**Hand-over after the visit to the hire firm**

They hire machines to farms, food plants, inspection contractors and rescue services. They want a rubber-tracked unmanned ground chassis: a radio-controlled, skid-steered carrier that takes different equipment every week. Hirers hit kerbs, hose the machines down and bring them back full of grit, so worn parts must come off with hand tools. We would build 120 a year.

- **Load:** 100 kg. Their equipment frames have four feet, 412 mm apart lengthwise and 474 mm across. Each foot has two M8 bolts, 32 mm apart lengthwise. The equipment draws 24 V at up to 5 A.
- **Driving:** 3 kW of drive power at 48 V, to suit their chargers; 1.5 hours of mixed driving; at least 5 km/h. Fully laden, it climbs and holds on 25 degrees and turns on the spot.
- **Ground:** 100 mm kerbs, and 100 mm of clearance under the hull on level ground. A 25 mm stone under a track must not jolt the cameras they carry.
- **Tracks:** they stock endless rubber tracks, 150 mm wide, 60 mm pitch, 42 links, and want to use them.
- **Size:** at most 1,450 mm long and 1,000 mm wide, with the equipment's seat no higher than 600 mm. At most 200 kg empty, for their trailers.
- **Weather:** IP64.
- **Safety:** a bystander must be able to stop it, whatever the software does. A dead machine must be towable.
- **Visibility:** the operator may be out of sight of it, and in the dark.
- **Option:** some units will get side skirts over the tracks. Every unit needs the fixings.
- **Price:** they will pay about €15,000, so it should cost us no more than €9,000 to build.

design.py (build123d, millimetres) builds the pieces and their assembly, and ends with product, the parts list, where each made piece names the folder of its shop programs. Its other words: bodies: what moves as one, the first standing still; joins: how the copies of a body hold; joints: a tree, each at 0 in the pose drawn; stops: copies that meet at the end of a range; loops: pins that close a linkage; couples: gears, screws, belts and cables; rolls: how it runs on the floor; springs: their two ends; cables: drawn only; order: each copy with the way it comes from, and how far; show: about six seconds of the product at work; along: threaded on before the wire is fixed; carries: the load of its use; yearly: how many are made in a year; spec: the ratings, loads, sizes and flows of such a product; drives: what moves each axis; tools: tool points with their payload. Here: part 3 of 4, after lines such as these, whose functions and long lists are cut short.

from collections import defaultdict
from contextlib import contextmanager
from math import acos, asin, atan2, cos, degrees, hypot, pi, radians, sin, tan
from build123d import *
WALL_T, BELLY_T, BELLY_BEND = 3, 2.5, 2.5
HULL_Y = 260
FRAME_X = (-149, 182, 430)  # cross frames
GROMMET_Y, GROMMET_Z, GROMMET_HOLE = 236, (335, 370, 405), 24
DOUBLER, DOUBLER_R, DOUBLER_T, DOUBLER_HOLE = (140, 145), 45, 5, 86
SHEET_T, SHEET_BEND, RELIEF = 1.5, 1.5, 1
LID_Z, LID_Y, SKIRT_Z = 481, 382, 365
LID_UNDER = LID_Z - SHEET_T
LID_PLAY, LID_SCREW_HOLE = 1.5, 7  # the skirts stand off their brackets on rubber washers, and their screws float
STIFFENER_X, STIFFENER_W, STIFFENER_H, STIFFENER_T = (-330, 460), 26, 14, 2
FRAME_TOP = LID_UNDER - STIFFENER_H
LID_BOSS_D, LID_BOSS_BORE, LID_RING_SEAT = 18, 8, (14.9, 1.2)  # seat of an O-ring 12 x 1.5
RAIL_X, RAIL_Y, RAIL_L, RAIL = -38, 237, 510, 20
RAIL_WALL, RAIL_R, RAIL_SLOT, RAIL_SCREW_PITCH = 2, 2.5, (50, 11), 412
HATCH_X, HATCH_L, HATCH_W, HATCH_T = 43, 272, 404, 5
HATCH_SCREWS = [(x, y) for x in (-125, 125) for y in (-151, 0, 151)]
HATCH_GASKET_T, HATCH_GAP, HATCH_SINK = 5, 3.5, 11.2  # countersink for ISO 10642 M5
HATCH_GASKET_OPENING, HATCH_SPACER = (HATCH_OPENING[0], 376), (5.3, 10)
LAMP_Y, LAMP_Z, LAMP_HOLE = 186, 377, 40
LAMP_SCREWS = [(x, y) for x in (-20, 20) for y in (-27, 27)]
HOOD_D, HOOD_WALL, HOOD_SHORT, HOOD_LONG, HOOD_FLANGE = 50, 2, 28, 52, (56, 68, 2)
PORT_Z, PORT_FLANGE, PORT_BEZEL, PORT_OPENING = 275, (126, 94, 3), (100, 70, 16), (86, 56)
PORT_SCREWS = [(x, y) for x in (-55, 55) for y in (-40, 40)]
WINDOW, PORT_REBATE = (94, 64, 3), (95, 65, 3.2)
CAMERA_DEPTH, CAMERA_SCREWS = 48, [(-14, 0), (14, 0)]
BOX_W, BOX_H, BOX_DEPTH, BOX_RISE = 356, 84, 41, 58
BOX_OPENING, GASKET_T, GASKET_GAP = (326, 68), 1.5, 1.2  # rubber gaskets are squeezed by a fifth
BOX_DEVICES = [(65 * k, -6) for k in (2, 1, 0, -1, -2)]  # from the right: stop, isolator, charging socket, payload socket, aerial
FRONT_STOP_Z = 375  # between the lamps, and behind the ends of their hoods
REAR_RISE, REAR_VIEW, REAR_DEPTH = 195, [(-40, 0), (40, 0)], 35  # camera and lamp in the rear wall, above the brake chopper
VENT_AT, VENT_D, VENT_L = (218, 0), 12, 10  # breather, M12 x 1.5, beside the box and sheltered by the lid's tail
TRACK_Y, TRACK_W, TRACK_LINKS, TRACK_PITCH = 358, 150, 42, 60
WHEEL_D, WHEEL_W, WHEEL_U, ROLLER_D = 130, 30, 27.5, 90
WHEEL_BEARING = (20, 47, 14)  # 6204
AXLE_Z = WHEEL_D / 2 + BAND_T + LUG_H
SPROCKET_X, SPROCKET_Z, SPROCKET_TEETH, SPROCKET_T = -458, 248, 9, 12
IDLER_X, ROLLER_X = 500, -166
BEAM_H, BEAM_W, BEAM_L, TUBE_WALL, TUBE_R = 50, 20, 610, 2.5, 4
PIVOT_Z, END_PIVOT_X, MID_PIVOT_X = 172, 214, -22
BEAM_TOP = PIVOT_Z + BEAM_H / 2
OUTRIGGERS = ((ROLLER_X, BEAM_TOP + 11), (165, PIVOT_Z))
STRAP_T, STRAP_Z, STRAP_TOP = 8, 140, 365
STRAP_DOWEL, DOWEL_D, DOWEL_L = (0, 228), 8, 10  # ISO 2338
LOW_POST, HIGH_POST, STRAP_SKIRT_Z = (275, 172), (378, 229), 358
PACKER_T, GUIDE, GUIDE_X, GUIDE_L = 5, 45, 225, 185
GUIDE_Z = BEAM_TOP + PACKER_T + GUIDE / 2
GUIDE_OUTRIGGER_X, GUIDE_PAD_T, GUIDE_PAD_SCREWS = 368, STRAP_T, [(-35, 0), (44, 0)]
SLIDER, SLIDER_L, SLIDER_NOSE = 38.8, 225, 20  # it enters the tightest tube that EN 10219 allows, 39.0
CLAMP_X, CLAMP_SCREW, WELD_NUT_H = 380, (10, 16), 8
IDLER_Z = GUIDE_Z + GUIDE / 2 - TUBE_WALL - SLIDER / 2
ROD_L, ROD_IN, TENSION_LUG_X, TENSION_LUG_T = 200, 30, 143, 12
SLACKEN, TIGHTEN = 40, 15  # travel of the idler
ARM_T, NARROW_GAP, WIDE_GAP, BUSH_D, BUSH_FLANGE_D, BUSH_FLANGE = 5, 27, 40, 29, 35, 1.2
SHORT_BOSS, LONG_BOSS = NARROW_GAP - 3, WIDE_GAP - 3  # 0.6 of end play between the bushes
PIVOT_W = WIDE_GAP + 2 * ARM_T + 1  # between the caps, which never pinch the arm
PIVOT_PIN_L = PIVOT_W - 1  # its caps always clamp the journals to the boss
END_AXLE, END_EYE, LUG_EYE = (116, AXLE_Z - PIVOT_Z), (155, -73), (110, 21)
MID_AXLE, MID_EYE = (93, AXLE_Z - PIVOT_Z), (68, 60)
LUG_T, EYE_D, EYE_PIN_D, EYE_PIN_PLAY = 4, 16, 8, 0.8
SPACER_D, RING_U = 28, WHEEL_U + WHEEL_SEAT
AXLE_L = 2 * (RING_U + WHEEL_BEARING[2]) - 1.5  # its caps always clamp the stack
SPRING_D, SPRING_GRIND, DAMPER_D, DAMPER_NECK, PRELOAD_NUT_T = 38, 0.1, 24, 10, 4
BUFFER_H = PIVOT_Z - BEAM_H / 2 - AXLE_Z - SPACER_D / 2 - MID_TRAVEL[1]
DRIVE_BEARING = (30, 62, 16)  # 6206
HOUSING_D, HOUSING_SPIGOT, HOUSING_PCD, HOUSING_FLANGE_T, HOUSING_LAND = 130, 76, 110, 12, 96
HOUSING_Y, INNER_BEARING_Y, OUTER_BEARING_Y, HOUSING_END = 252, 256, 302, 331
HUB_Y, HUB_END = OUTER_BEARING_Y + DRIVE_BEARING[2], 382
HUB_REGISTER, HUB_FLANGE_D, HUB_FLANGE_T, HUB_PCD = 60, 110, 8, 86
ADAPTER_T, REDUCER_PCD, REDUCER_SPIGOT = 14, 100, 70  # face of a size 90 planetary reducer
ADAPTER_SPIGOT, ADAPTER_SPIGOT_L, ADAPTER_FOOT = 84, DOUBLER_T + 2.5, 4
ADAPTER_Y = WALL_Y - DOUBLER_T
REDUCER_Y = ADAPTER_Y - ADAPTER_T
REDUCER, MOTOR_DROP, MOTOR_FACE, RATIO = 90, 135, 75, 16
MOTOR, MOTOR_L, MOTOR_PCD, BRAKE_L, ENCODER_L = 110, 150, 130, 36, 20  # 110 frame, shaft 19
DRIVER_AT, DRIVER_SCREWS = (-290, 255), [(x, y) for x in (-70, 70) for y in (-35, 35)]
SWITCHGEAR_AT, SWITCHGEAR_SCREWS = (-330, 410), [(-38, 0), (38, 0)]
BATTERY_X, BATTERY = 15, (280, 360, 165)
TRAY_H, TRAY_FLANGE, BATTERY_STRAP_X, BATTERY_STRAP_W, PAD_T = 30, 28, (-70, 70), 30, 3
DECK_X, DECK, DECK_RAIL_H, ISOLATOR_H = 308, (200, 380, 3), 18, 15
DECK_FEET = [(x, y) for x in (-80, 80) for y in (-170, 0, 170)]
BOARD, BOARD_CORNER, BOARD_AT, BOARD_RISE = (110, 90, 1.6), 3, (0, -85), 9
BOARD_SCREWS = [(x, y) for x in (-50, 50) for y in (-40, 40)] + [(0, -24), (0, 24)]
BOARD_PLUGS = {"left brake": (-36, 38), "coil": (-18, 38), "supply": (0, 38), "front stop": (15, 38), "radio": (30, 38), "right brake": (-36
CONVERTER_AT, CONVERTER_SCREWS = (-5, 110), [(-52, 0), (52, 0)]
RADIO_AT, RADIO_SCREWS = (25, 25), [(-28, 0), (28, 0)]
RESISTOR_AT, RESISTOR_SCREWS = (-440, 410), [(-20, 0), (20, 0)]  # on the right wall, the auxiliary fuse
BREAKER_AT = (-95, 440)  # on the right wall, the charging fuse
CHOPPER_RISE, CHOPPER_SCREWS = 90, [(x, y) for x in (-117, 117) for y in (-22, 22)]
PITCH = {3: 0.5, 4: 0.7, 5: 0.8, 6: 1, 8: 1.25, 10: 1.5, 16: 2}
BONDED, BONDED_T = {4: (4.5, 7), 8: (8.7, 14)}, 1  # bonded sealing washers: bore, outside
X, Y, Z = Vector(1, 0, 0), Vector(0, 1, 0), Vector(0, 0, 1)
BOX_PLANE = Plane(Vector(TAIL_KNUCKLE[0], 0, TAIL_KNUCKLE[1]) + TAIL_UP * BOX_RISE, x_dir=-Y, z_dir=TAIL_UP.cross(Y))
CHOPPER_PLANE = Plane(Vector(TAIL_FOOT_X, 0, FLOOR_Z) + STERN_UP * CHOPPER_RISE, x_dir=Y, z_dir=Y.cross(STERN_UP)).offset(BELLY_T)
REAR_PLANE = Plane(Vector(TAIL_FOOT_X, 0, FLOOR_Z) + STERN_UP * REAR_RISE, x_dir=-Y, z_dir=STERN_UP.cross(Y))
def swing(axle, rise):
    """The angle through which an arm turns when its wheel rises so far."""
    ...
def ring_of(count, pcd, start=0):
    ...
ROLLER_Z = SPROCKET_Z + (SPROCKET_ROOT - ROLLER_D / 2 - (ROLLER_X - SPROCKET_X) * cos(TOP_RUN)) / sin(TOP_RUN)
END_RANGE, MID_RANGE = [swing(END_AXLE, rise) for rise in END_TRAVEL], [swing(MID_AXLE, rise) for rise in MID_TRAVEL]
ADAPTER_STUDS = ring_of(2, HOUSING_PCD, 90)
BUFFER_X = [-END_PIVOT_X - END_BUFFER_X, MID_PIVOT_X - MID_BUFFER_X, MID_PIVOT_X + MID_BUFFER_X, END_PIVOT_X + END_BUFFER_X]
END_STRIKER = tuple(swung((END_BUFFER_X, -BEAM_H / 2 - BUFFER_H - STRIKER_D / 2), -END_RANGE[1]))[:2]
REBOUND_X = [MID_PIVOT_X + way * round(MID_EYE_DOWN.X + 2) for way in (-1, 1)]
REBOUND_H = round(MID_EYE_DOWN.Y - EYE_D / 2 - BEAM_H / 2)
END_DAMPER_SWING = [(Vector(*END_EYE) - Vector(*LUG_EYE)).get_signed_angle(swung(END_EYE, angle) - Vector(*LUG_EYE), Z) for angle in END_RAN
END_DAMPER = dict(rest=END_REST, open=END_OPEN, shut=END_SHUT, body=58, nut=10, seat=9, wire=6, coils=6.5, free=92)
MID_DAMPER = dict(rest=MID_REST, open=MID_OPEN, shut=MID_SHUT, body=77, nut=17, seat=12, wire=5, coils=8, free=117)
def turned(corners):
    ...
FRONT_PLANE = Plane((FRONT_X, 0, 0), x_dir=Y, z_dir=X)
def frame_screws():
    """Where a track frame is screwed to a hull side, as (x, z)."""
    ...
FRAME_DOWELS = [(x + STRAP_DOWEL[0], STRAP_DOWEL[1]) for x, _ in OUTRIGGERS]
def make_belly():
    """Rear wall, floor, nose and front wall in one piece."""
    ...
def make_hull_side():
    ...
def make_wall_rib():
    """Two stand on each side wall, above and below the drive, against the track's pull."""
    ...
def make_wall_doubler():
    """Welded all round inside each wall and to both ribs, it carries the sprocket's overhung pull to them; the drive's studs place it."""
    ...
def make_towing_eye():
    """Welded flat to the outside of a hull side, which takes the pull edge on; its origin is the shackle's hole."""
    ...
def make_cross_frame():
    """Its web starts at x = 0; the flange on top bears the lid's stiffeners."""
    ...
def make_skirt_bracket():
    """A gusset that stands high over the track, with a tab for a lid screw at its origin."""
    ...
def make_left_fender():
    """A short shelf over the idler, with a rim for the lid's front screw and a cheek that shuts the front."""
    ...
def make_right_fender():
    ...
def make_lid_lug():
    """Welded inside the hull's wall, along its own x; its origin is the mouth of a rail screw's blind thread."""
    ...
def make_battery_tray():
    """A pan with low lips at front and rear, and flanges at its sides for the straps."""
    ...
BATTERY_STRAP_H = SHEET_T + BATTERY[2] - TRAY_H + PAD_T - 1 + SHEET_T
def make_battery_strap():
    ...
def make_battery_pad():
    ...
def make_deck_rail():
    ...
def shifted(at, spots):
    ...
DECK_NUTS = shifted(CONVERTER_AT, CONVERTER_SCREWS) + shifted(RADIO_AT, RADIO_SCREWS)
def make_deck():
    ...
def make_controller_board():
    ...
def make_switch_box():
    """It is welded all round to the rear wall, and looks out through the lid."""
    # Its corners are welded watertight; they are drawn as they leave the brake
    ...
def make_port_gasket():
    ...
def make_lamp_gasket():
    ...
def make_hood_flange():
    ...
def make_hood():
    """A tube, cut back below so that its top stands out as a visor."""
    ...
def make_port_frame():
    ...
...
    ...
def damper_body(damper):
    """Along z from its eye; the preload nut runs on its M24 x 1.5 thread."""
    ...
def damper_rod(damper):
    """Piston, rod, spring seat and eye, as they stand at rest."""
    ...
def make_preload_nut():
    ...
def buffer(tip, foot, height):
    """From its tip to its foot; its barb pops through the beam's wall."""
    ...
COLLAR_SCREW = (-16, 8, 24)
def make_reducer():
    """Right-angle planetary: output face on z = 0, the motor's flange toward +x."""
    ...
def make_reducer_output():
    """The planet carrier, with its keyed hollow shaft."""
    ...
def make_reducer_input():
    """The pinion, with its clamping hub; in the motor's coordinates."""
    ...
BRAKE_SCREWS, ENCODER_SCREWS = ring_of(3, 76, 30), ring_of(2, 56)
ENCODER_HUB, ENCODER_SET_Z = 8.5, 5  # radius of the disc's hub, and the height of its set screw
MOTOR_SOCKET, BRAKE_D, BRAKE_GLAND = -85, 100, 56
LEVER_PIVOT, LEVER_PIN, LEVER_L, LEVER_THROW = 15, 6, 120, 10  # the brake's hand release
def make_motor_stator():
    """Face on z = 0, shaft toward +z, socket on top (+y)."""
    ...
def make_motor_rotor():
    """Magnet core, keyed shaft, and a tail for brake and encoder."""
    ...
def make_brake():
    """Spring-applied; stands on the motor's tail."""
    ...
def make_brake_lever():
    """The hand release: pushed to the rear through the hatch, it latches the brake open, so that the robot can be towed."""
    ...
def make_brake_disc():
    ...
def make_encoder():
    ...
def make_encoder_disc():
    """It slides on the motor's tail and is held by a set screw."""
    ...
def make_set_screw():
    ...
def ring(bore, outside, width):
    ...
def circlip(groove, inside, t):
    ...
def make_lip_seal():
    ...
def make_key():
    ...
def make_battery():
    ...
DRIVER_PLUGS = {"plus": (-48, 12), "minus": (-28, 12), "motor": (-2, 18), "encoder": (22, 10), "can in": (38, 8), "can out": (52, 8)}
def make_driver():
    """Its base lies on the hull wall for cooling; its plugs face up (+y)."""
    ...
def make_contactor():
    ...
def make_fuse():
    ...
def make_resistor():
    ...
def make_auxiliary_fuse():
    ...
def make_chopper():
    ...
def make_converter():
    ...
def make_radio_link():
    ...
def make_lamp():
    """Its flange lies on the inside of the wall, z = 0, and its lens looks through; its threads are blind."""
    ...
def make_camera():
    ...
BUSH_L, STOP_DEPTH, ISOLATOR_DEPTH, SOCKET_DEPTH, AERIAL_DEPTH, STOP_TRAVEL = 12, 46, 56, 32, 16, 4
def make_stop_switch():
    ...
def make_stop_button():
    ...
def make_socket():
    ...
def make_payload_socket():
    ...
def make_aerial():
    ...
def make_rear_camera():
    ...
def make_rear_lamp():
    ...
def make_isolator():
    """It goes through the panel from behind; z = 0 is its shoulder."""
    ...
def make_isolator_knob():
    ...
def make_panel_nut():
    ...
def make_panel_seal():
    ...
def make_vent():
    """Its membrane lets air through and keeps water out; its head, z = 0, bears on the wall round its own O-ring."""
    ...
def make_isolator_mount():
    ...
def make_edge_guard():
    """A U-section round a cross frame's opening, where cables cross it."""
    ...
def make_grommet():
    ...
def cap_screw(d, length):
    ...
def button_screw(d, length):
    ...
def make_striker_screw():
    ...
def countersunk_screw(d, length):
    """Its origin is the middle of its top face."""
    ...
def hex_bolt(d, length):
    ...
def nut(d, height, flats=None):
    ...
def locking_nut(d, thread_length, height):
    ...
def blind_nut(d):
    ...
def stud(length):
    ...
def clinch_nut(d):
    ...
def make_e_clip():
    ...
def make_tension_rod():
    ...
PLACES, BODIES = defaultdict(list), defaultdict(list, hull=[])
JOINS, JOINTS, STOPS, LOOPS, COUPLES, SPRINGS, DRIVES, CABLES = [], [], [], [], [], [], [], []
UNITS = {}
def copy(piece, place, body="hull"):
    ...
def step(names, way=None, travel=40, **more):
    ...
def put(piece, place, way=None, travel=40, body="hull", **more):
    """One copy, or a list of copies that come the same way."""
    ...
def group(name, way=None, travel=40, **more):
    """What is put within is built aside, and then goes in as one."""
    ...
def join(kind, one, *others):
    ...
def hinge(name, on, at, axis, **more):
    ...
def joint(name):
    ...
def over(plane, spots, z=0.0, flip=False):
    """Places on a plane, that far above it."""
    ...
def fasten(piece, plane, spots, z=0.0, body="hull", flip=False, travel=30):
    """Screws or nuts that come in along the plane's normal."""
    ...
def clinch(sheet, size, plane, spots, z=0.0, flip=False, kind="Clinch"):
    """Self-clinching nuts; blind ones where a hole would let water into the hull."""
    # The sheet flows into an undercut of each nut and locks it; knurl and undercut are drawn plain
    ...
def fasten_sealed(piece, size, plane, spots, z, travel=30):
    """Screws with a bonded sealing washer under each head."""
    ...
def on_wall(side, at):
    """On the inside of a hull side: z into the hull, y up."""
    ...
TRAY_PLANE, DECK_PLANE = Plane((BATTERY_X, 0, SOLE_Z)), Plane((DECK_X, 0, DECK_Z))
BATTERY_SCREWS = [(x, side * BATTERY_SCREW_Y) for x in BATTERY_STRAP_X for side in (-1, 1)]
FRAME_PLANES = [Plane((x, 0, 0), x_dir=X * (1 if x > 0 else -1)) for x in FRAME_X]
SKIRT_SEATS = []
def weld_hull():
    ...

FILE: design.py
class TrackUnit:
    """One side's frame, suspension, wheels, drive and track."""

    def __init__(self, side):
        self.side, self.name, self.out, self.rolling = side, "left" if side > 0 else "right", Y * side, []

    def point(self, x, z, u=0.0):
        return Vector(x, self.side * (TRACK_Y + u), z)

    def axis(self, x, z, u, way=1):
        """For a round piece that starts at u and runs outward, or inward."""
        return Plane(self.point(x, z, u), x_dir=X, z_dir=self.out * way)

    def plate(self, x, z, u, t, facing=1):
        """For an upright plate whose middle is at u, with its own x forward or backward."""
        return Plane(self.point(x, z, u), x_dir=X * facing, z_dir=Y * -facing).offset(-t / 2)

    def weld_frame(self):
        out, lug_u = self.out, (BEAM_W + LUG_T) / 2
        self.beam = beam = put("Beam", Pos(self.point(0, PIVOT_Z)))
        post = put("Roller post", Pos(self.point(ROLLER_X, BEAM_TOP)), Z)
        for x, z, tube in [(x, PIVOT_Z, beam) for x in PIVOT_X] + [(ROLLER_X, ROLLER_Z, post)]:
            piece, length = ("Short boss", SHORT_BOSS) if x == MID_PIVOT_X else ("Long boss", LONG_BOSS)
            join("weld", tube, put(piece, self.axis(x, z, -length / 2), out))
        lugs = {(facing, way): put("Damper lug", self.plate(facing * (END_PIVOT_X + LUG_EYE[0]), PIVOT_Z + LUG_EYE[1], way * lug_u, LUG_T, facing), out * way) for facing in (-1, 1) for way in (-1, 1)}
        posts = put("Skirt post", [self.axis(way * LOW_POST[0], LOW_POST[1], BEAM_W / 2) for way in (-1, 1)], out)
        packer = put("Packer", Pos(self.point(GUIDE_X + 10, BEAM_TOP)), Z)
        self.guide = put("Guide", Plane(self.point(GUIDE_X, GUIDE_Z), x_dir=Y, z_dir=X), Z)
        self.lug = put("Tension lug", Plane(self.point(TENSION_LUG_X, IDLER_Z), x_dir=Y, z_dir=X), Z, 60)
        join("weld", beam, post, packer, self.lug, *posts, *lugs.values())
        high_post = put("Short skirt post", self.axis(*HIGH_POST, GUIDE / 2), out)
        clamp_nut = put("Weld nut", Pos(self.point(CLAMP_X, GUIDE_Z - GUIDE / 2 - WELD_NUT_H)), -Z)
        tie = put("Guide outrigger", self.axis(GUIDE_OUTRIGGER_X, GUIDE_Z, -GUIDE / 2, -1), -out)
        join("weld", self.guide, packer, lugs[1, -1], lugs[1, 1], high_post, clamp_nut, tie)
        join("weld", tie, put("Guide pad", self.plate(GUIDE_OUTRIGGER_X, GUIDE_Z, HULL_Y + GUIDE_PAD_T / 2 - TRACK_Y, GUIDE_PAD_T), -out))
        self.straps = []
        for (x, z), tube, long_side in zip(OUTRIGGERS, (post, beam), (X, Z)):
            outrigger = put("Outrigger", Plane(self.point(x, z, -BEAM_W / 2), x_dir=long_side, z_dir=-out), -out)
            self.straps.append(put("Mounting strap", self.plate(x, 0, HULL_Y + STRAP_T / 2 - TRACK_Y, STRAP_T), -out))
            join("weld", outrigger, tube, self.straps[-1])
        join("weld", outrigger, self.lug)

    def fork(self, name, piece, x, facing, axle, gap, angles):
        """Two bushed plates on the wheels' axle, which go up over the beam from below; core is what meets the buffer."""
        arm, out, at = f"{self.name} {name} arm", self.out, (x + facing * axle[0], AXLE_Z)
        with group(arm, -Z, 160):
            put("Axle", self.axis(*at, -AXLE_L / 2), body=arm)
            core = put("Wide fork spacer" if gap == WIDE_GAP else "Narrow fork spacer", self.axis(*at, -gap / 2), out, 80, arm)
            if piece == "End arm":
                striker = (x + facing * END_STRIKER[0], PIVOT_Z + END_STRIKER[1])
                core = put("Striker", self.axis(*striker, 0), out, 80, arm)
            for way in (-1, 1):
                with group(f"{arm} {'inner' if way < 0 else 'outer'} plate", out * way):
                    plate = put(piece, self.plate(x, PIVOT_Z, way * (gap + ARM_T) / 2, ARM_T, facing), body=arm)
                    join("press", plate, put("Pivot bush", self.axis(x, PIVOT_Z, way * (gap / 2 - BUSH_FLANGE), way), out * -way, 10, arm))
                if piece == "End arm":
                    fasten("Striker screw", self.axis(*striker, 0, way), [(0, 0)], WIDE_GRIP / 2, arm)
        hinge(arm, "hull", self.point(x, PIVOT_Z), Y * -facing, range=angles)
        return arm, at, core

    def pivot(self, x, piece, boss):
        """All of it goes in by hand: the pin, a journal from each side, and the caps."""
        put("Pivot pin", self.axis(x, PIVOT_Z, -PIVOT_PIN_L / 2), self.out, 60)
        for way in (-1, 1):
            put(piece, self.axis(x, PIVOT_Z, way * boss / 2, way), self.out * way, 25)
            end = self.axis(x, PIVOT_Z, way * PIVOT_W / 2, way)
            fasten("Pivot cap", end, [(0, 0)])
            fasten("Pivot screw", end, [(0, 0)], PIVOT_CAP_T)

    def eye_pin(self, at, grip, body):
        piece = {LUG_GRIP: "Short eye pin", NARROW_GRIP: "Middle eye pin", WIDE_GRIP: "Long eye pin"}[grip]
        pin = put(piece, self.axis(*at, grip / 2), self.out, 60, body)
        join("snap", pin, put("E-clip", self.axis(*at, -grip / 2 - EYE_PIN_PLAY - 0.05, -1), -X, 12, body))

    def damper(self, name, kind, damper, on, first, arm, second, way_in, **swing):
        """A coil-over from an eye on one body to an eye on an arm, with the pin of that eye."""
        body, rod = f"{self.name} {name} damper", f"{self.name} {name} damper rod"
        start, end = self.point(*first), self.point(*second)
        along = (end - start).normalized()
        plane = Plane(start, x_dir=Y.cross(along), z_dir=along)
        seat = damper["nut"] + PRELOAD_NUT_T
        with group(body, path=way_in):
            pair = step([copy(f"{kind} damper", plane, body), copy(f"{kind} damper rod", plane, rod)])
            spring = put(f"{kind} spring", plane.offset(seat - SPRING_GRIND), -along, 120, body=None)
            seat_nut = put("Preload nut", plane.offset(damper["nut"]), -along, 40, body)
        self.eye_pin(second, WIDE_GRIP, rod)
        hinge(body, on, start, Y, **swing)
        JOINTS.append({"name": rod, "type": "slide", "on": body, "moves": rod, "at": list(end), "axis": list(along), "range": [damper["shut"] - damper["rest"], damper["open"] - damper["rest"]]})
        LOOPS.append({"between": [rod, arm], "at": list(end), "axis": list(Y)})
        SPRINGS.append({"copy": spring, "from": [body, list(start + along * seat)], "to": [rod, list(end - along * damper["seat"])]})
        for sprung in {on, arm} - {"hull"}:
            joint(sprung)["holds_by"] = [spring, pair[1] if sprung == arm else seat_nut]
        return pair

    def wheel_pair(self, name, piece, at, body, spacer_piece, core):
        """A wheel on each end of an axle; its cap clamps inner ring, spacer and fork together."""
        for way, which in ((-1, "inner"), (1, "outer")):
            wheel, come, plane = f"{self.name} {name} {which}", self.out * way, self.axis(*at, 0, way)
            put(spacer_piece, plane.offset(core / 2), come, 50, body)
            with group(wheel, path=[list(come * 24), [0, 0, 200 if at[1] > PIVOT_Z else -200]]):
                hub = put("Wheel sleeve", plane.offset(WHEEL_U), body=wheel)
                rim = put(piece, plane.offset(WHEEL_U), come, 40, wheel)
                join("overmould", rim, hub)
                outer, _ = step([copy("Wheel bearing outer ring", plane.offset(RING_U), wheel), copy("Wheel bearing inner ring", plane.offset(RING_U), body)], come, 30)
                join("press", hub, outer)
                join("snap", hub, put("Wheel circlip", plane.offset(RING_U + WHEEL_BEARING[2]), come, 10, wheel))
            fasten("Hub cap", plane, [(0, 0)], RING_U + WHEEL_BEARING[2], body, travel=15)
            fasten("Axle screw", plane, [(0, 0)], RING_U + WHEEL_BEARING[2] + HUB_CAP_T, body)
            hinge(wheel, body, plane.offset(RING_U + WHEEL_BEARING[2] / 2).origin, Y)
            self.rolling.append((wheel, rim))

    def suspension(self):
        buffers = put("Bump stop", [Pos(self.point(x, PIVOT_Z - BEAM_H / 2 - BUFFER_H)) for x in BUFFER_X], -Z)
        rebounds = put("Rebound stop", [Plane(self.point(x, BEAM_TOP + REBOUND_H), z_dir=-Z) for x in REBOUND_X], Z)
        join("snap", self.beam, *buffers, *rebounds)
        for name, facing, rubber in (("rear", -1, buffers[0]), ("front", 1, buffers[-1])):
            x = facing * END_PIVOT_X
            arm, axle, striker = self.fork(name, "End arm", x, facing, END_AXLE, WIDE_GAP, END_RANGE)
            self.pivot(x, "Short journal", LONG_BOSS)
            top, nose = [(x + facing * a, PIVOT_Z + b) for a, b in (LUG_EYE, END_EYE)]
            pair = self.damper(name, "End", END_DAMPER, "hull", top, arm, nose, [[facing * 20, 0, -15], [facing * 60, 0, -60], [0, 0, -60]], range=sorted(-facing * angle for angle in END_DAMPER_SWING))
            self.eye_pin(top, LUG_GRIP, "hull")
            STOPS.extend([{"joint": arm, "at": END_RANGE[0], "between": pair}, {"joint": arm, "at": END_RANGE[1], "between": [striker, rubber]}])
            self.wheel_pair(f"{name} wheel", "Wheel", axle, arm, "Short wheel spacer", WIDE_GRIP)
        second, second_axle, second_core = self.fork("second", "Bell crank", MID_PIVOT_X, 1, MID_AXLE, NARROW_GAP, MID_RANGE)
        third, third_axle, third_core = self.fork("third", "Bell crank", MID_PIVOT_X, -1, MID_AXLE, WIDE_GAP, MID_RANGE)
        self.pivot(MID_PIVOT_X, "Long journal", SHORT_BOSS)
        rear, front = [(MID_PIVOT_X + way * MID_EYE[0], PIVOT_Z + MID_EYE[1]) for way in (-1, 1)]
        pair = self.damper("middle", "Middle", MID_DAMPER, second, front, third, rear, [[0, 0, 120]], range=MID_RANGE)
        put("Eye spacer", [self.axis(*front, way * BEAM_W / 2, way) for way in (-1, 1)], Z, 30, second)
        self.eye_pin(front, NARROW_GRIP, second)
        for arm, other, droop, bump in zip((third, second), (second, third), zip(pair[::-1], rebounds), zip((third_core, second_core), buffers[1:3])):
            joint(arm)["after"] = {other: 0}
            STOPS.extend({"joint": arm, "at": angle, "between": list(meeting)} for angle, meeting in zip(MID_RANGE, (droop, bump)))
        self.wheel_pair("third wheel", "Wheel", third_axle, third, "Short wheel spacer", WIDE_GRIP)
        self.wheel_pair("second wheel", "Wheel", second_axle, second, "Long wheel spacer", NARROW_GRIP)
        put("Axle", self.axis(ROLLER_X, ROLLER_Z, -AXLE_L / 2), self.out, 80)
        self.wheel_pair("roller", "Return roller", (ROLLER_X, ROLLER_Z), "hull", "Long wheel spacer", LONG_BOSS)

    def tensioner(self):
        """The front nut pushes the rod and its slider forward off the lug; the rear nut locks it. The track is set to 1 kN, and the
        end springs keep it taut."""
        slide, push, lock, clamp = (f"{self.name} {name}" for name in ("tensioner", "tension nut", "lock nut", "slider clamp"))
        along = lambda x, way=1: Plane(self.point(x, IDLER_Z), x_dir=Y, z_dir=X * way)
        heel = IDLER_X - SLIDER_L
        with group(slide, X, 350):
            put("Slider", Pos(self.point(IDLER_X, IDLER_Z)), body=slide)
            put("Tension rod", along(heel + ROD_IN), -X, 40, slide)
            put("Rod lock nut", along(heel, -1), -X, 190, slide)
            front = put("Tension nut", along(TENSION_LUG_X + TENSION_LUG_T), -X, 90, push)
        rear = put("Tension nut", along(TENSION_LUG_X, -1), -X, 47, lock)
        turns = {push: SLACKEN / PITCH[16] * 360, lock: -TIGHTEN / PITCH[16] * 360}
        JOINTS.append({"name": slide, "type": "slide", "on": "hull", "moves": slide, "at": list(self.point(GUIDE_X + GUIDE_L / 2, IDLER_Z)), "axis": list(X), "range": [-SLACKEN, TIGHTEN], "after": {clamp: 360, **turns}, "holds_by": [front, self.lug]})
        for name, angle in turns.items():
            JOINTS.append({"name": name, "type": "screw", "on": slide, "moves": name, "at": list(self.point(TENSION_LUG_X, IDLER_Z)), "axis": list(X), "pitch": PITCH[16], "range": sorted([0, angle])})
        STOPS.extend([{"joint": slide, "at": -SLACKEN, "between": [front, self.lug]}, {"joint": slide, "at": TIGHTEN, "between": [rear, self.lug]}])
        put("Axle", self.axis(IDLER_X, IDLER_Z, -AXLE_L / 2), self.out, 80, slide)
        self.wheel_pair("idler", "Wheel", (IDLER_X, IDLER_Z), slide, "Long wheel spacer", LONG_BOSS)

    def slider_clamp(self):
        """A screw from below clamps the slider to the guide's roof, whatever play the tube has."""
        clamp, tip = f"{self.name} slider clamp", self.point(CLAMP_X, IDLER_Z - SLIDER / 2)
        put("Clamp screw", Plane(tip - Z * CLAMP_SCREW[1], z_dir=-Z), path=[[0, 0, -20], list(self.out * 70)], body=clamp)
        JOINTS.append({"name": clamp, "type": "screw", "on": "hull", "moves": clamp, "at": list(tip), "axis": list(-Z), "pitch": PITCH[CLAMP_SCREW[0]], "range": [0, 360]})

    def mount(self):
        with group(f"{self.name} track unit", self.out, 200):
            self.weld_frame()
            self.tensioner()
            self.suspension()
            self.slider_clamp()
        way_in = lambda x: [list(self.out * -70), [40 if x > min(FRAME_X, key=lambda frame: abs(frame - x)) else -40, 0, 0], [0, 0, 400]]
        for at in frame_screws():
            put("Sealing washer M8", on_wall(self.side, at), path=way_in(at[0]))
            put("Frame screw", on_wall(self.side, at).offset(BONDED_T), path=way_in(at[0]))
        # The dowels take the track's pull; each is reamed through wall and strap together, and driven in with sealant
        for at, strap in zip(FRAME_DOWELS, self.straps):
            dowel = put("Frame dowel", on_wall(self.side, at).offset(-DOWEL_L), path=way_in(at[0]))
            join("press", dowel, strap, f"Hull side-{1 + (self.side > 0)}")

    def drive(self):
        out, shaft, rotor = self.out, f"{self.name} sprocket", f"{self.name} rotor"
        axis = Plane((SPROCKET_X, 0, SPROCKET_Z), x_dir=X, z_dir=out)
        motor = Plane(axis.offset(REDUCER_Y - MOTOR_DROP).origin + X * MOTOR_FACE, x_dir=-Y, z_dir=-X)
        tail = Plane(motor.offset(-MOTOR_L).origin, x_dir=Y, z_dir=X)
        key = lambda plane: axis.location * plane.location
        with group(f"{self.name} geared motor", path=[list(out * -25), [0, 0, 400]]):
            gears = axis.offset(REDUCER_Y)
            _, output, pinion = step([copy("Reducer", gears), copy("Reducer output", gears, shaft), copy("Reducer input", motor, rotor)])
            put("Reducer adapter", axis, out)
            fasten("Reducer screw", axis, ring_of(4, REDUCER_PCD, 45), ADAPTER_Y - ADAPTER_COUNTERBORE[1])
            windings = step([copy("Motor stator", motor), copy("Motor rotor", motor, rotor)], X, 60)
            put("Collar screw", Plane(motor.from_local_coords(COLLAR_SCREW), z_dir=Z), Z, 70, rotor)
            join("clamp", pinion, windings[1])
            fasten("Motor screw", motor, ring_of(4, MOTOR_PCD, 45), -12, flip=True)
            brake, _, lever = step([copy("Brake", tail), copy("Brake disc", tail, rotor), copy("Brake lever", tail, f"{self.name} brake release")], X, 60)
            fasten("Brake screw", tail, BRAKE_SCREWS, BRAKE_L, travel=50)
            back = tail.offset(BRAKE_L)
            step([copy("Encoder", back), copy("Encoder disc", back, rotor)], X, 30)
            put("Encoder set screw", Plane(back.from_local_coords((0, -ENCODER_HUB, ENCODER_SET_Z)), z_dir=-Z), -Z, 25, rotor)
            fasten("Screw M3", back, ENCODER_SCREWS, 2)
        for place in over(on_wall(self.side, (SPROCKET_X, SPROCKET_Z)), ADAPTER_STUDS, DOUBLER_T + ADAPTER_FOOT):
            put("Wall nut", place, path=[list(out * -50), [-60, 0, 0], [0, 0, 120], [40, 0, 0], [0, 0, 250]])
        with group(f"{self.name} bearing unit", out, 100):
            housing = put("Bearing housing", axis)
            with group(f"{self.name} shaft", out, 160):
                spindle = put("Sprocket shaft", axis, body=shaft)
                for y, way in ((INNER_BEARING_Y, -1), (OUTER_BEARING_Y, 1)):
                    _, inner = step([copy("Drive bearing outer ring", axis.offset(y)), copy("Drive bearing inner ring", axis.offset(y), shaft)], out * way, 100)
                    join("press", spindle, inner)
                    if way < 0:
                        put("Bearing spacer", axis.offset(y + DRIVE_BEARING[2]), out, 120)
                join("press", spindle, *put("Key", [key(plane) for plane in KEYWAYS], X, 10, shaft))
            join("snap", housing, put("Housing circlip", axis.offset(HUB_Y), out, 70))
            join("press", housing, put("Lip seal", axis.offset(SEAL_Y), out, 70))
            put("Housing gasket", axis.offset(HULL_Y), -out, 90)
        fasten_sealed("Housing screw", 8, axis, ring_of(6, HOUSING_PCD), HOUSING_FLANGE_Y + HOUSING_FLANGE_T, travel=35)
        with group(shaft, out, 80):
            put("Sprocket hub", axis, body=shaft)
            sprocket = put("Sprocket", axis.offset(HUB_FLANGE_Y - SPROCKET_T), -out, 50, shaft)
            fasten("Sprocket bolt", axis, ring_of(6, HUB_PCD), HUB_FLANGE_Y + HUB_FLANGE_T, shaft, travel=35)
            fasten("Sprocket nut", axis, ring_of(6, HUB_PCD), HUB_FLANGE_Y - SPROCKET_T, shaft, flip=True)
        fasten("End cap", axis, [(0, 0)], HUB_END, shaft)
        fasten("End bolt", axis, [(0, 0)], HUB_END + END_CAP_T, shaft)
        track = put("Track", Plane.XZ.offset(-self.side * TRACK_Y), in_place="wound")
        hinge(shaft, "hull", axis.offset((INNER_BEARING_Y + HUB_Y) / 2).origin, Y)
        hinge(rotor, "hull", motor.offset(-MOTOR_L / 2).origin, X * self.side)
        hinge(f"{self.name} brake release", "hull", tail.offset(LEVER_PIVOT).origin, -Y, range=[0, LEVER_THROW], holds_by=[brake, lever])
        COUPLES.append({"follows": rotor, "drive": shaft, "ratio": RATIO, "between": [pinion, output], "unit": True})
        COUPLES.extend({"follows": wheel, "drive": shaft, "between": [rim, sprocket], "belt": track} for wheel, rim in self.rolling)
        DRIVES.append({"joint": shaft, "by": windings, "rated": 70, "peak": 140, "speed": 3000 * 6 / RATIO, "brake": True})
        UNITS[self.name + " motor"], UNITS[self.name + " brake"] = motor, tail


def fit_on_wall(name, piece, side, at, screws):
    UNITS[name] = on_wall(side, at)
    put(piece, UNITS[name], path=[[0, -side * 45, 0], [0, 0, 300]])
    fasten("Wall nut", UNITS[name], screws, 4)


def fit_chopper():
    """It lies on the rear wall, which takes its heat."""
    UNITS["chopper"] = CHOPPER_PLANE
    put("Brake chopper", CHOPPER_PLANE, path=[list(CHOPPER_PLANE.z_dir * 50), [0, 0, 400]])
    fasten("Wall nut", CHOPPER_PLANE, CHOPPER_SCREWS, 4)


def panel_device(name, piece, panel, t, moving=None, from_behind=False):
    """Seal, device and nut in a 22 mm hole; moving: the piece of it that a hand works."""
    front, back = panel, Plane(panel.offset(-t).origin, panel.x_dir, -panel.z_dir)
    seat, other = (back, front) if from_behind else (front, back)
    place = Plane(seat.offset(GASKET_GAP).origin, panel.x_dir, panel.z_dir)
    way_in = lambda plane: [list(plane.z_dir * 110)] + [[0, 0, 200]] * (plane is back)
    put("Panel seal", seat, path=way_in(seat))
    parts = step([copy(piece, place)] + ([copy(moving, place, name)] if moving else []), path=way_in(seat))
    put("Panel nut", other, path=way_in(other))
    UNITS[name] = Plane(place.origin, panel.x_dir, -panel.z_dir)
    return parts

def fit_front():
    for side in (-1, 1):
        plane = over(FRONT_PLANE, [(side * LAMP_Y, LAMP_Z)])[0]
        UNITS["left lamp" if side > 0 else "right lamp"] = lamp = plane.offset(-BELLY_T - GASKET_GAP)
        put("Lamp gasket", plane.offset(-BELLY_T - GASKET_T), -X, 30)
        put("Lamp", lamp, -X, 30)
        with group(f"{'left' if side > 0 else 'right'} hood", X):
            join("weld", put("Hood flange", plane), put("Hood", plane.offset(HOOD_FLANGE[2]), X))
        fasten("Front screw", plane, LAMP_SCREWS, HOOD_FLANGE[2], travel=70)
    port = over(FRONT_PLANE, [(0, PORT_Z)])[0]
    inside = over(port, [(0, 0)], -BELLY_T, flip=True)[0]
    with group("camera", path=[[-10, 0, 0], [0, 0, 300]]):
        clinch(put("Camera bracket", inside), 4, inside, PORT_SCREWS, SHEET_T)
        UNITS["camera"] = port.offset(-BELLY_T - CAMERA_DEPTH + SHEET_T)
        put("Camera", UNITS["camera"], X, 60)
        fasten("Screw M4", inside, CAMERA_SCREWS, CAMERA_DEPTH)
    put("Port gasket", port, X)
    frame = port.offset(GASKET_GAP)
    with group("port", X):
        join("glue", put("Port frame", frame), put("Window", frame.offset(PORT_REBATE[2] - WINDOW[2]), -X))
    fasten_sealed("Front screw", 4, frame, PORT_SCREWS, PORT_FLANGE[2])


def fit_electrics():
    for plane in FRAME_PLANES[:2]:
        put("Grommet", [Plane(plane.from_local_coords((0, side * GROMMET_Y, z)), z_dir=plane.x_dir) for side in (-1, 1) for z in GROMMET_Z], -plane.x_dir, 10)
    for plane in FRAME_PLANES:
        put("Edge guard", plane, -plane.x_dir, 10)
    fit_on_wall("auxiliary fuse", "Auxiliary fuse", -1, RESISTOR_AT, RESISTOR_SCREWS)
    fit_on_wall("fuse", "Main fuse", -1, SWITCHGEAR_AT, SWITCHGEAR_SCREWS)
    fit_on_wall("contactor", "Contactor", 1, SWITCHGEAR_AT, SWITCHGEAR_SCREWS)
    fit_on_wall("resistor", "Precharge resistor", 1, RESISTOR_AT, RESISTOR_SCREWS)
    fit_on_wall("charging fuse", "Charging fuse", -1, BREAKER_AT, RESISTOR_SCREWS)
    fit_on_wall("breaker", "Payload breaker", 1, BREAKER_AT, RESISTOR_SCREWS)
    stop, isolator, charge, payload, aerial = over(BOX_PLANE, BOX_DEVICES, BOX_DEPTH)
    hinge("isolator", "hull", isolator.origin, BOX_PLANE.z_dir, range=[-90, 0], holds_by=panel_device("isolator", "Isolator", isolator, SHEET_T, "Isolator knob", from_behind=True))
    for name, panel, t in (("stop", stop, SHEET_T), ("front stop", over(FRONT_PLANE, [(0, FRONT_STOP_Z)])[0], BELLY_T)):
        latch = panel_device(name, "Stop switch", panel, t, "Stop button")
        JOINTS.append({"name": name, "type": "slide", "on": "hull", "moves": name, "at": list(panel.origin), "axis": list(panel.z_dir), "range": [-STOP_TRAVEL, 0], "holds_by": latch})
    panel_device("charge", "Socket", charge, SHEET_T)
    panel_device("payload", "Payload socket", payload, SHEET_T)
    panel_device("aerial", "Aerial", aerial, SHEET_T)
    for name, piece, panel in zip(("rear camera", "rear lamp"), ("Rear camera", "Rear lamp"), over(REAR_PLANE, REAR_VIEW)):
        panel_device(name, piece, panel, BELLY_T)
    fasten("Vent", BOX_PLANE, [VENT_AT])
    fasten("Vent nut", BOX_PLANE, [VENT_AT], -BELLY_T, flip=True)
    fasten("Deck isolator", DECK_PLANE, DECK_FEET, -DECK[2] - ISOLATOR_H)
    with group("deck", Z, 350):
        deck = put("Deck", DECK_PLANE.offset(-DECK[2]))
        clinch(deck, 4, DECK_PLANE, DECK_NUTS, -DECK[2], flip=True)
        join("press", deck, *put("Standoff", over(DECK_PLANE, shifted(BOARD_AT, BOARD_SCREWS), -DECK[2]), -Z, 15))
        for name, piece, at, rise, screw, spots, t in (
            ("board", "Controller board", BOARD_AT, BOARD_RISE, "Screw M3", BOARD_SCREWS, BOARD[2]),
            ("converter", "Converter", CONVERTER_AT, 0, "Screw M4", CONVERTER_SCREWS, 3),
            ("radio", "Radio link", RADIO_AT, 0, "Screw M4", RADIO_SCREWS, 3),
        ):
            UNITS[name] = over(DECK_PLANE, [at], rise)[0]
            put(piece, UNITS[name], Z)
            fasten(screw, UNITS[name], spots, t)
    fasten("Screw M6", DECK_PLANE, DECK_FEET)
    UNITS["battery"] = TRAY_PLANE.offset(SHEET_T)
    put("Battery", UNITS["battery"], Z, 400)
    for x in BATTERY_STRAP_X:
        with group(f"{'rear' if x < 0 else 'front'} battery strap", Z, 350):
            strap = put("Battery strap", over(TRAY_PLANE, [(x, 0)], TRAY_H)[0])
            join("glue", strap, put("Battery pad", over(TRAY_PLANE, [(x, 0)], TRAY_H + BATTERY_STRAP_H - SHEET_T - PAD_T)[0], -Z, 150))
    fasten("Screw M6", TRAY_PLANE, BATTERY_SCREWS, TRAY_H + SHEET_T)


def fit_lid():
    """The rails' four screws go through the lid into the hull, and draw the stiffeners down on the cross frames and the lugs."""
    top, hatch = Plane.XY.offset(LID_Z), Plane((HATCH_X, 0, LID_Z))
    for seat, plane in SKIRT_SEATS:
        join("glue", seat, *fasten("Skirt washer", plane, [(0, 0)], -SHEET_T - LID_PLAY))
    with group("lid", Z, 200):
        lid = put("Lid", Location())
        clinch(lid, 5, hatch, HATCH_SCREWS, -SHEET_T, flip=True, kind="Blind")
        for side in (-1, 1):
            stiffener = put("Lid stiffener", Pos(sum(STIFFENER_X) / 2, side * RAIL_Y, LID_UNDER), -Z, 130)
            join("weld", lid, stiffener)  # tight all round the rail's screws, as the bosses are
            for x in RAIL_SCREW_X:
                boss = put("Lid boss", Pos(x, side * RAIL_Y, FRAME_TOP), -Z, 130)
                join("weld", stiffener, boss)
                join("press", boss, put("Lid ring", Pos(x, side * RAIL_Y, FRAME_TOP + LID_RING_SEAT[1] / 2), -Z, 130))
        join("glue", lid, put("Lid seal", Location(), -Z, 130))
    for side in (-1, 1):
        put("Rail", Pos(RAIL_X, side * RAIL_Y, LID_Z + RAIL / 2), Z)
        for x, way in zip(RAIL_SCREW_X, (-X, X)):
            put("Rail nut", Pos(x, side * RAIL_Y, LID_Z + RAIL_WALL), way, 80)
        fasten("Rail screw", top, [(x, side * RAIL_Y) for x in RAIL_SCREW_X], RAIL_WALL, travel=50)
    for _, plane in SKIRT_SEATS:
        fasten("Lid screw", plane, [(0, 0)])
    join("glue", lid, put("Hatch gasket", hatch, Z))
    fasten("Hatch spacer", hatch, HATCH_SCREWS)
    put("Hatch", hatch.offset(HATCH_GAP), Z)
    fasten("Hatch screw", hatch, HATCH_SCREWS, HATCH_GAP + HATCH_T)


weld_hull()
for unit in (units := [TrackUnit(-1), TrackUnit(1)]):
    unit.mount()
    fit_on_wall(unit.name + " driver", "Motor driver", unit.side, DRIVER_AT, DRIVER_SCREWS)
fit_chopper()
for unit in units:
    unit.drive()
fit_front()
fit_electrics()
fit_lid()

# ---------------------------------------------------------------- harness
#
# Rails
#   48 V, 80 A at full load: battery (40 Ah, 200 A peak) - fuse 100 A - isolator 150 A - contactor 200 A - both drivers, in 16 mm2;
#       the precharge resistor bridges the contactor. Braking charges the battery with up to 40 A; when that is full or cut off,
#       the chopper across the drivers burns up to 1.5 kW (26 A, 4 mm2) and holds the rail at 58 V.
#   Charging, 15 A, in 2.5 mm2: the charging socket - fuse 20 A, beside the battery - the battery's own charging port.
#   24 V, 15 A: converter, fed from the isolator through the auxiliary fuse (10 A) in 2.5 mm2; to the controller (2.6 A, fused 4 A),
#       and through the electronic breaker (7.5 A) to the payload socket on the switch box, so that a payload's fault can't pull
#       the rail down. The drivers' logic runs on it, so that the resistor can charge them.
#   24 V safe, 1.5 A: from the controller through both stop buttons in series and back; it feeds the contactor's coil and both brakes.
#   5 V and 3.3 V, 0.5 A: the controller's regulators; radio link, microcontroller, CAN.
# Loads and inputs
#   Motors, 36 A rated and 72 A peak: each from its driver (40 A, 80 A peak), 3 x 6 mm2, and two cores for the winding's thermistor;
#       the driver cuts the current back as the winding or its own base gets hot, and the controller sets both brakes if a track then stalls or runs back. Encoders, 5 V: each to its driver, 12 cores.
#   Brakes, 0.63 A each: controller J4 and J5. Contactor coil, 0.25 A: J3. Stop buttons: J2 and, for the front one, J10. Lamps, 0.2 A each: J6. Camera, 0.1 A: J7.
#   Rear lamp, 0.2 A, and rear camera, 0.1 A: J11; the board passes the rear picture on to the radio link.
#   Drivers: CAN and 24 V from J8 to the right one and on to the left, four cores; the controller's 120 ohm and the left driver's,
# switched on, end the bus. Radio link: J9, five cores, by its aerial on the switch box.
#       There is no fan. Only the two brakes' plugs fit each other's socket, and the two stop buttons'.
# Plugs, cable shoes and the ties that lace each run are not drawn


def lead(name, at, way=Z, straight=30):
    """A unit's terminal, and a point straight out from it."""
    place = UNITS[name]
    return [place.from_local_coords(Vector(at) + way * reach) for reach in (0, straight)]


def up_from(name, at, z, way=Z):
    """A terminal that faces up, and the point above it at that height."""
    start = lead(name, at, way)[0]
    return [start, Vector(start.X, start.Y, z)]


def driver(side, plug, z):
    return up_from(f"{side} driver", (DRIVER_PLUGS[plug][0], 58, 26), z, Y)


def board(plug, z, aside=0):
    return up_from("board", (BOARD_PLUGS[plug][0] + aside, BOARD_PLUGS[plug][1], BOARD[2]), z)


def wall_run(side, level, front, rear, aside=0):
    """Back along a wall, through a grommet in each of the first two cross frames."""
    return [(x, side * GROMMET_Y + aside, GROMMET_Z[level]) for x in (front, rear)]


def cable(d, colour, start, way, end):
    """From a terminal along straight runs to another, with bends of three and a half diameters."""
    corners = [Vector(p) for p in (*start, *way, *end[::-1])]
    through = [(corners[0], (corners[1] - corners[0]).normalized())]
    for before, corner, after in zip(corners, corners[1:], corners[2:]):
        a, b = (corner - before).normalized(), (after - corner).normalized()
        back = 3.5 * d * tan(radians(a.get_angle(b)) / 2)
        through += [(corner - a * back, a), (corner + b * back, b)] if back > 0.5 else []
    through.append((corners[-1], (corners[-1] - corners[-2]).normalized()))
    CABLES.append({"d": d, "finish": f"{colour} rubber", "through": [["hull", [round(v, 1) for v in p], [round(v, 3) for v in w]] for p, w in through]})


battery = lambda y, z: up_from("battery", (-115, y, BATTERY[2] + 18), z)
contactor = lambda x, y, straight: lead("contactor", (x, y, 64), straight=straight)
cable(8, "red", battery(-90, 410), [], lead("fuse", (-20, 0, 36), straight=131))
cable(8, "red", lead("fuse", (20, 0, 36), straight=142), [], lead("isolator", (14, 0, ISOLATOR_DEPTH), straight=50))
cable(8, "red", lead("isolator", (-14, 0, ISOLATOR_DEPTH), straight=50), [], contactor(-15, 8, 244))
cable(8, "red", contactor(15, 8, 45), [(-338, 148, 350)], driver("left", "plus", 350))
cable(8, "red", contactor(15, 8, 170), [(-242, -60, 385)], driver("right", "plus", 385))
cable(8, "black", battery(90, 385), [(-250, 90, 385), (-318, 165, 372)], driver("left", "minus", 372))
cable(8, "black", battery(90, 352), [(-215, 40, 352), (-262, -60, 352)], driver("right", "minus", 352))
for side, name in ((-1, "right"), (1, "left")):
    cable(10, "orange", driver(name, "motor", 356), [], up_from(f"{name} motor", (0, 70, MOTOR_SOCKET), 356, Y))
    cable(5, "grey", driver(name, "encoder", 334), [(-268 if side > 0 else -312, side * 180, 334)], up_from(f"{name} brake", (0, 32, BRAKE_L + 12), 334, Y))
    cable(4, "grey", board(f"{name} brake", GROMMET_Z[0]), wall_run(side, 0, DECK_X - 36, -172, -side * 4) + [(-172, side * 195, 320)], up_from(f"{name} brake", (0, BRAKE_GLAND, 26), 320, Y))
    cable(4, "black", board("lamps", 300, 2 * side), [(380, side * 140, 330)], lead(f"{name} lamp", (0, 0, -48), -Z, 120))
cable(5, "violet", board("can", 290), [(DECK_X + 34, -GROMMET_Y - 4, 290)] + wall_run(-1, 0, DECK_X - 10, -190, -4) + [(-225, -248, 345)], driver("right", "can in", 345))
cable(5, "violet", driver("right", "can out", 340), [(-342, 44, 340), (-252, 134, 345)], driver("left", "can in", 345))
cable(4, "yellow", board("stop", GROMMET_Z[1]), wall_run(-1, 1, DECK_X - 18, -200) + [(-200, -170, 440), (-440, -130, 440)], lead("stop", (0, 0, STOP_DEPTH), straight=50))
cable(4, "grey", board("coil", GROMMET_Z[2]), wall_run(1, 2, DECK_X - 18, -220) + [(-220, 168, 394)], contactor(0, -16, 25))
cable(4, "red", lead("auxiliary fuse", (8, 0, 30), straight=120), [(-475, -95, 440), (-475, -51, 432)], lead("isolator", (-14, 0, ISOLATOR_DEPTH), straight=35))
cable(4, "red", up_from("converter", (-25, 24, 40), 330), [(235, 134, 330)] + wall_run(-1, 1, 235, -172, 4) + [(-172, -190, 371), (-390, -190, 371)], lead("auxiliary fuse", (-8, 0, 30), straight=60))
cable(4, "black", up_from("converter", (-25, 20, 40), 352), [(120, 130, 352)], battery(90, 352))
cable(5, "red", up_from("converter", (-25, -24.5, 40), 250), [], board("supply", 250))
cable(6, "black", up_from("converter", (-25, -19, 40), 395), [(150, 120, 395), (-30, 120, 440)], lead("breaker", (8, 0, 30), straight=107))
cable(6, "black", lead("breaker", (-8, 0, 30), straight=70), [(-103, 135, 402), (-230, 135, 402), (-420, 65, 390)], lead("payload", (0, 0, SOCKET_DEPTH), straight=70))
cable(5, "grey", board("radio", 220), [], up_from("radio", (12, 0, 22), 220))
cable(3, "black", up_from("radio", (-12, 0, 22), GROMMET_Z[2]), wall_run(-1, 2, DECK_X + 13, -180) + [(-180, -150, 452), (-400, 130, 452)], lead("aerial", (0, 0, AERIAL_DEPTH), straight=90))
cable(4, "black", board("camera", 310), [], up_from("camera", (0, 28, 12), 335, Y))
cable(4, "yellow", board("front stop", 240), [], lead("front stop", (0, 0, STOP_DEPTH), straight=50))
for way, name in ((1, "rear camera"), (-1, "rear lamp")):  # along the left wall, then under the motors
    cable(4, "black", board("rear", GROMMET_Z[1], 3 * way), wall_run(1, 1, DECK_X + 46 + 3 * way, -192, 4 * way) + [(-192, GROMMET_Y + 4 * way, 150), (-510, 40 * way, 150)], lead(name, (0, 0, REAR_DEPTH), straight=42))
cable(3, "black", up_from("camera", (0, 28, 12), 345, Y), [], up_from("radio", (0, 8, 22), 290))
cable(7, "black", battery(0, 440), [(-87, -100, 440)], lead("charging fuse", (-8, 0, 30), straight=60))
cable(7, "black", lead("charging fuse", (8, 0, 30), straight=70), [(-103, -135, 395), (-190, -135, 395), (-230, -20, 370), (-420, 0, 375)], lead("charge", (0, 0, SOCKET_DEPTH), straight=70))
cable(5, "red", lead("chopper", (15, 0, 40), straight=60), [(-315, 15, 240), (-315, 43, 330)], contactor(15, 8, 150))
cable(5, "black", lead("chopper", (-15, 0, 40), straight=60), [(-262, -15, 240), (-262, -15, 343)], driver("right", "minus", 343))
cable(3, "red", lead("resistor", (-8, 0, 24), straight=70), [], contactor(-15, 8, 30))
cable(3, "red", lead("resistor", (8, 0, 24), straight=20), [(-400, 213, 445), (-315, 175, 445)], contactor(15, 8, 18))


def copies(piece, shape):
    return [place * shape for place in PLACES[piece]]


if __name__ == "__main__":
    assembly = Compound(children=[
        *copies("Belly", make_belly()),  # Belly
        *copies("Hull side", make_hull_side()),  # Hull side
        *copies("Towing eye", make_towing_eye()),  # Towing eye
        *copies("Wall rib", make_wall_rib()),  # Wall rib
        *copies("Wall doubler", make_wall_doubler()),  # Wall doubler
        *copies("Cross frame", make_cross_frame()),  # Cross frame
        *copies("Left fender", make_left_fender()),  # Left fender
        *copies("Right fender", make_right_fender()),  # Right fender
        *copies("Skirt bracket", make_skirt_bracket()),  # Skirt bracket
        *copies("Lid lug", make_lid_lug()),  # Lid lug
        *copies("Battery tray", make_battery_tray()),  # Battery tray
        *copies("Deck rail", make_deck_rail()),  # Deck rail
        *copies("Battery strap", make_battery_strap()),  # Battery strap
        *copies("Battery pad", make_battery_pad()),  # Battery pad
        *copies("Deck", make_deck()),  # Deck
        *copies("Controller board", make_controller_board()),  # Controller board
        *copies("Switch box", make_switch_box()),  # Switch box
        *copies("Port gasket", make_port_gasket()),  # Port gasket
        *copies("Lamp gasket", make_lamp_gasket()),  # Lamp gasket
        *copies("Hood flange", make_hood_flange()),  # Hood flange
        *copies("Hood", make_hood()),  # Hood
        *copies("Port frame", make_port_frame()),  # Port frame
        *copies("Window", make_window()),  # Window
        *copies("Camera bracket", make_camera_bracket()),  # Camera bracket
        *copies("Lid", make_lid()),  # Lid
        *copies("Lid stiffener", make_lid_stiffener()),  # Lid stiffener
        *copies("Lid boss", make_lid_boss()),  # Lid boss
        *copies("Rail", make_rail()),  # Rail
        *copies("Rail nut", make_rail_nut()),  # Rail nut
        *copies("Hatch", make_hatch()),  # Hatch
        *copies("Hatch gasket", make_hatch_gasket()),  # Hatch gasket
        *copies("Beam", make_beam()),  # Beam
        *copies("Roller post", make_roller_post()),  # Roller post
        *copies("Outrigger", make_outrigger()),  # Outrigger
        *copies("Guide", make_guide()),  # Guide
        *copies("Guide outrigger", make_guide_outrigger()),  # Guide outrigger
        *copies("Guide pad", make_guide_pad()),  # Guide pad
        *copies("Short boss", make_short_boss()),  # Short boss
        *copies("Long boss", make_long_boss()),  # Long boss
        *copies("Mounting strap", make_mounting_strap()),  # Mounting strap
        *copies("Damper lug", make_damper_lug()),  # Damper lug
        *copies("Packer", make_packer()),  # Packer
        *copies("Tension lug", make_tension_lug()),  # Tension lug
        *copies("Skirt post", make_skirt_post()),  # Skirt post
        *copies("Short skirt post", make_short_skirt_post()),  # Short skirt post
        *copies("Slider", make_slider()),  # Slider
        *copies("End arm", make_end_arm()),  # End arm
        *copies("Bell crank", make_bell_crank()),  # Bell crank
        *copies("Striker", make_striker()),  # Striker
        *copies("Pivot bush", make_pivot_bush()),  # Pivot bush
        *copies("Pivot pin", make_pivot_pin()),  # Pivot pin
        *copies("Short journal", make_short_journal()),  # Short journal
        *copies("Long journal", make_long_journal()),  # Long journal
        *copies("Pivot cap", make_pivot_cap()),  # Pivot cap
        *copies("Axle", make_axle()),  # Axle
        *copies("Narrow fork spacer", make_narrow_fork_spacer()),  # Narrow fork spacer
        *copies("Wide fork spacer", make_wide_fork_spacer()),  # Wide fork spacer
        *copies("Short wheel spacer", make_short_wheel_spacer()),  # Short wheel spacer
        *copies("Long wheel spacer", make_long_wheel_spacer()),  # Long wheel spacer
        *copies("Hub cap", make_hub_cap()),  # Hub cap
        *copies("Eye spacer", make_eye_spacer()),  # Eye spacer
        *copies("Short eye pin", make_short_eye_pin()),  # Short eye pin
        *copies("Middle eye pin", make_middle_eye_pin()),  # Middle eye pin
        *copies("Long eye pin", make_long_eye_pin()),  # Long eye pin
        *copies("Wheel sleeve", make_wheel_sleeve()),  # Wheel sleeve
        *copies("Wheel", make_wheel()),  # Wheel
        *copies("Return roller", make_return_roller()),  # Return roller
        *copies("End spring", make_end_spring()),  # End spring
        *copies("Middle spring", make_middle_spring()),  # Middle spring
        *copies("Bearing housing", make_bearing_housing()),  # Bearing housing
        *copies("Bearing spacer", make_bearing_spacer()),  # Bearing spacer
        *copies("Housing gasket", make_housing_gasket()),  # Housing gasket
        *copies("Reducer adapter", make_reducer_adapter()),  # Reducer adapter
        *copies("Sprocket shaft", make_sprocket_shaft()),  # Sprocket shaft
        *copies("Sprocket hub", make_sprocket_hub()),  # Sprocket hub
        *copies("Sprocket", make_sprocket()),  # Sprocket
        *copies("End cap", make_end_cap()),  # End cap
        *copies("Track", make_track()),  # Track
        *copies("Lid seal", make_lid_seal()),  # Lid seal
        *copies("End damper", damper_body(END_DAMPER)),  # End damper
        *copies("End damper rod", damper_rod(END_DAMPER)),  # End damper rod
        *copies("Middle damper", damper_body(MID_DAMPER)),  # Middle damper
        *copies("Middle damper rod", damper_rod(MID_DAMPER)),  # Middle damper rod
        *copies("Preload nut", make_preload_nut()),  # Preload nut
        *copies("Bump stop", buffer(18, 20, BUFFER_H)),  # Bump stop
        *copies("Rebound stop", buffer(14, 16, REBOUND_H)),  # Rebound stop
        *copies("Wheel bearing inner ring", ring(WHEEL_BEARING[0], 28.6, WHEEL_BEARING[2])),  # Wheel bearing inner ring
        *copies("Wheel bearing outer ring", ring(29.2, *WHEEL_BEARING[1:])),  # Wheel bearing outer ring
        *copies("Wheel circlip", circlip(CLIP_GROOVE[0], 42, 1.75)),  # Wheel circlip
        *copies("Drive bearing inner ring", ring(DRIVE_BEARING[0], 41, DRIVE_BEARING[2])),  # Drive bearing inner ring
        *copies("Drive bearing outer ring", ring(41.1, *DRIVE_BEARING[1:])),  # Drive bearing outer ring
        *copies("Housing circlip", circlip(HOUSING_GROOVE[0], 55, 2)),  # Housing circlip
        *copies("Lip seal", make_lip_seal()),  # Lip seal
        *copies("Key", make_key()),  # Key
        *copies("Reducer", make_reducer()),  # Reducer
        *copies("Reducer output", make_reducer_output()),  # Reducer output
        *copies("Reducer input", make_reducer_input()),  # Reducer input
        *copies("Motor stator", make_motor_stator()),  # Motor stator
        *copies("Motor rotor", make_motor_rotor()),  # Motor rotor
        *copies("Brake", make_brake()),  # Brake
        *copies("Brake disc", make_brake_disc()),  # Brake disc
        *copies("Brake lever", make_brake_lever()),  # Brake lever
        *copies("Encoder", make_encoder()),  # Encoder
        *copies("Encoder disc", make_encoder_disc()),  # Encoder disc
        *copies("Encoder set screw", make_set_screw()),  # Encoder set screw
        *copies("Motor driver", make_driver()),  # Motor driver
        *copies("Battery", make_battery()),  # Battery
        *copies("Main fuse", make_fuse()),  # Main fuse
        *copies("Contactor", make_contactor()),  # Contactor
        *copies("Auxiliary fuse", make_auxiliary_fuse()),  # Auxiliary fuse
        *copies("Charging fuse", make_auxiliary_fuse()),  # Charging fuse
        *copies("Payload breaker", make_auxiliary_fuse()),  # Payload breaker
        *copies("Brake chopper", make_chopper()),  # Brake chopper
        *copies("Precharge resistor", make_resistor()),  # Precharge resistor
        *copies("Converter", make_converter()),  # Converter
        *copies("Radio link", make_radio_link()),  # Radio link
        *copies("Lamp", make_lamp()),  # Lamp
        *copies("Camera", make_camera()),  # Camera
        *copies("Stop switch", make_stop_switch()),  # Stop switch
        *copies("Stop button", make_stop_button()),  # Stop button
        *copies("Isolator", make_isolator()),  # Isolator
        *copies("Isolator knob", make_isolator_knob()),  # Isolator knob
        *copies("Socket", make_socket()),  # Socket
        *copies("Payload socket", make_payload_socket()),  # Payload socket
        *copies("Aerial", make_aerial()),  # Aerial
        *copies("Rear camera", make_rear_camera()),  # Rear camera
        *copies("Rear lamp", make_rear_lamp()),  # Rear lamp
        *copies("Panel nut", make_panel_nut()),  # Panel nut
        *copies("Panel seal", make_panel_seal()),  # Panel seal
        *copies("Vent", make_vent()),  # Vent
        *copies("Vent nut", nut(VENT_D, 6, 18)),  # Vent nut
        *copies("Deck isolator", make_isolator_mount()),  # Deck isolator
        *copies("Edge guard", make_edge_guard()),  # Edge guard
        *copies("Blind nut M5", blind_nut(5)),  # Blind nut M5
        *copies("Sealing washer M4", ring(*BONDED[4], BONDED_T)),  # Sealing washer M4
        *copies("Sealing washer M8", ring(*BONDED[8], BONDED_T)),  # Sealing washer M8
        *copies("Wall stud", stud(15)),  # Wall stud
        *copies("Drive stud", stud(20)),  # Drive stud
        *copies("Wall nut", locking_nut(5, 4.7, 6.2)),  # Wall nut
        *copies("Sprocket nut", locking_nut(8, 6.8, 9.2)),  # Sprocket nut
        *copies("Hatch screw", countersunk_screw(5, 16)),  # Hatch screw
        *copies("Hatch spacer", ring(*HATCH_SPACER, HATCH_GAP)),  # Hatch spacer
        *copies("Grommet", make_grommet()),  # Grommet
        *copies("Lid ring", Torus(6.75, 0.75)),  # Lid ring
        *copies("Skirt washer", turned([(3, 0), (8, 0), (8, LID_PLAY, 1), (3, LID_PLAY)])),  # Skirt washer
        *copies("Frame dowel", turned([(0, 0), (DOWEL_D / 2, 0, 0.4), (DOWEL_D / 2, DOWEL_L, 0.4), (0, DOWEL_L)])),  # Frame dowel
        *copies("Weld nut", nut(CLAMP_SCREW[0], WELD_NUT_H, 17)),  # Weld nut
        *copies("Clamp screw", hex_bolt(*CLAMP_SCREW)),  # Clamp screw
        *copies("Tension rod", make_tension_rod()),  # Tension rod
        *copies("Tension nut", nut(16, 14.8)),  # Tension nut
        *copies("Rod lock nut", nut(16, 8)),  # Rod lock nut
        *copies("E-clip", make_e_clip()),  # E-clip
        *copies("Clinch nut M4", clinch_nut(4)),  # Clinch nut M4
        *copies("Clinch nut M5", clinch_nut(5)),  # Clinch nut M5
        *copies("Clinch nut M6", clinch_nut(6)),  # Clinch nut M6
        *copies("Standoff", ring(3, 4.2, DECK[2] + BOARD_RISE)),  # Standoff
        *copies("Pivot screw", button_screw(10, 16)),  # Pivot screw
        *copies("Axle screw", button_screw(8, 20)),  # Axle screw
        *copies("Striker screw", make_striker_screw()),  # Striker screw
        *copies("Rail screw", cap_screw(6, 25)),  # Rail screw
        *copies("Collar screw", cap_screw(5, 20)),  # Collar screw
        *copies("Lid screw", button_screw(5, 8)),  # Lid screw
        *copies("Front screw", button_screw(4, 12)),  # Front screw
        *copies("Screw M4", button_screw(4, 10)),  # Screw M4
        *copies("Screw M6", button_screw(6, 10)),  # Screw M6
        *copies("Screw M3", cap_screw(3, 8)),  # Screw M3
        *copies("Frame screw", cap_screw(8, 12)),  # Frame screw
        *copies("Reducer screw", cap_screw(6, 16)),  # Reducer screw
        *copies("Motor screw", cap_screw(8, 25)),  # Motor screw
        *copies("Brake screw", cap_screw(5, 45)),  # Brake screw
        *copies("Housing screw", cap_screw(8, 35)),  # Housing screw
        *copies("Sprocket bolt", hex_bolt(8, 30)),  # Sprocket bolt
        *copies("End bolt", hex_bolt(10, 25)),  # End bolt
    ])

# ---------------------------------------------------------------- the product

BLACK, GREEN, ZINC, ANODISED, RUBBER = "#17181a paint", "#4a6142 paint", "zinc steel", "black anodised", "black rubber"
MOTOR_NAME = "brushless servo motor 48 V 1.5 kW, 3000 rpm, 4.8 N m, 110 frame, with winding thermistor"
REDUCER_NAME = "right-angle planetary reducer 16:1, size 90, keyed hollow output"
BRAKE_NAME = "spring-applied brake 24 V 15 W, 12 N m, with latching hand release"
STOP_NAME = "emergency stop switch 22 mm, latching, normally closed, 24 V 6 A, IP65"
ISOLATOR_NAME = "battery isolator switch 60 V 150 A with detents, IP65"
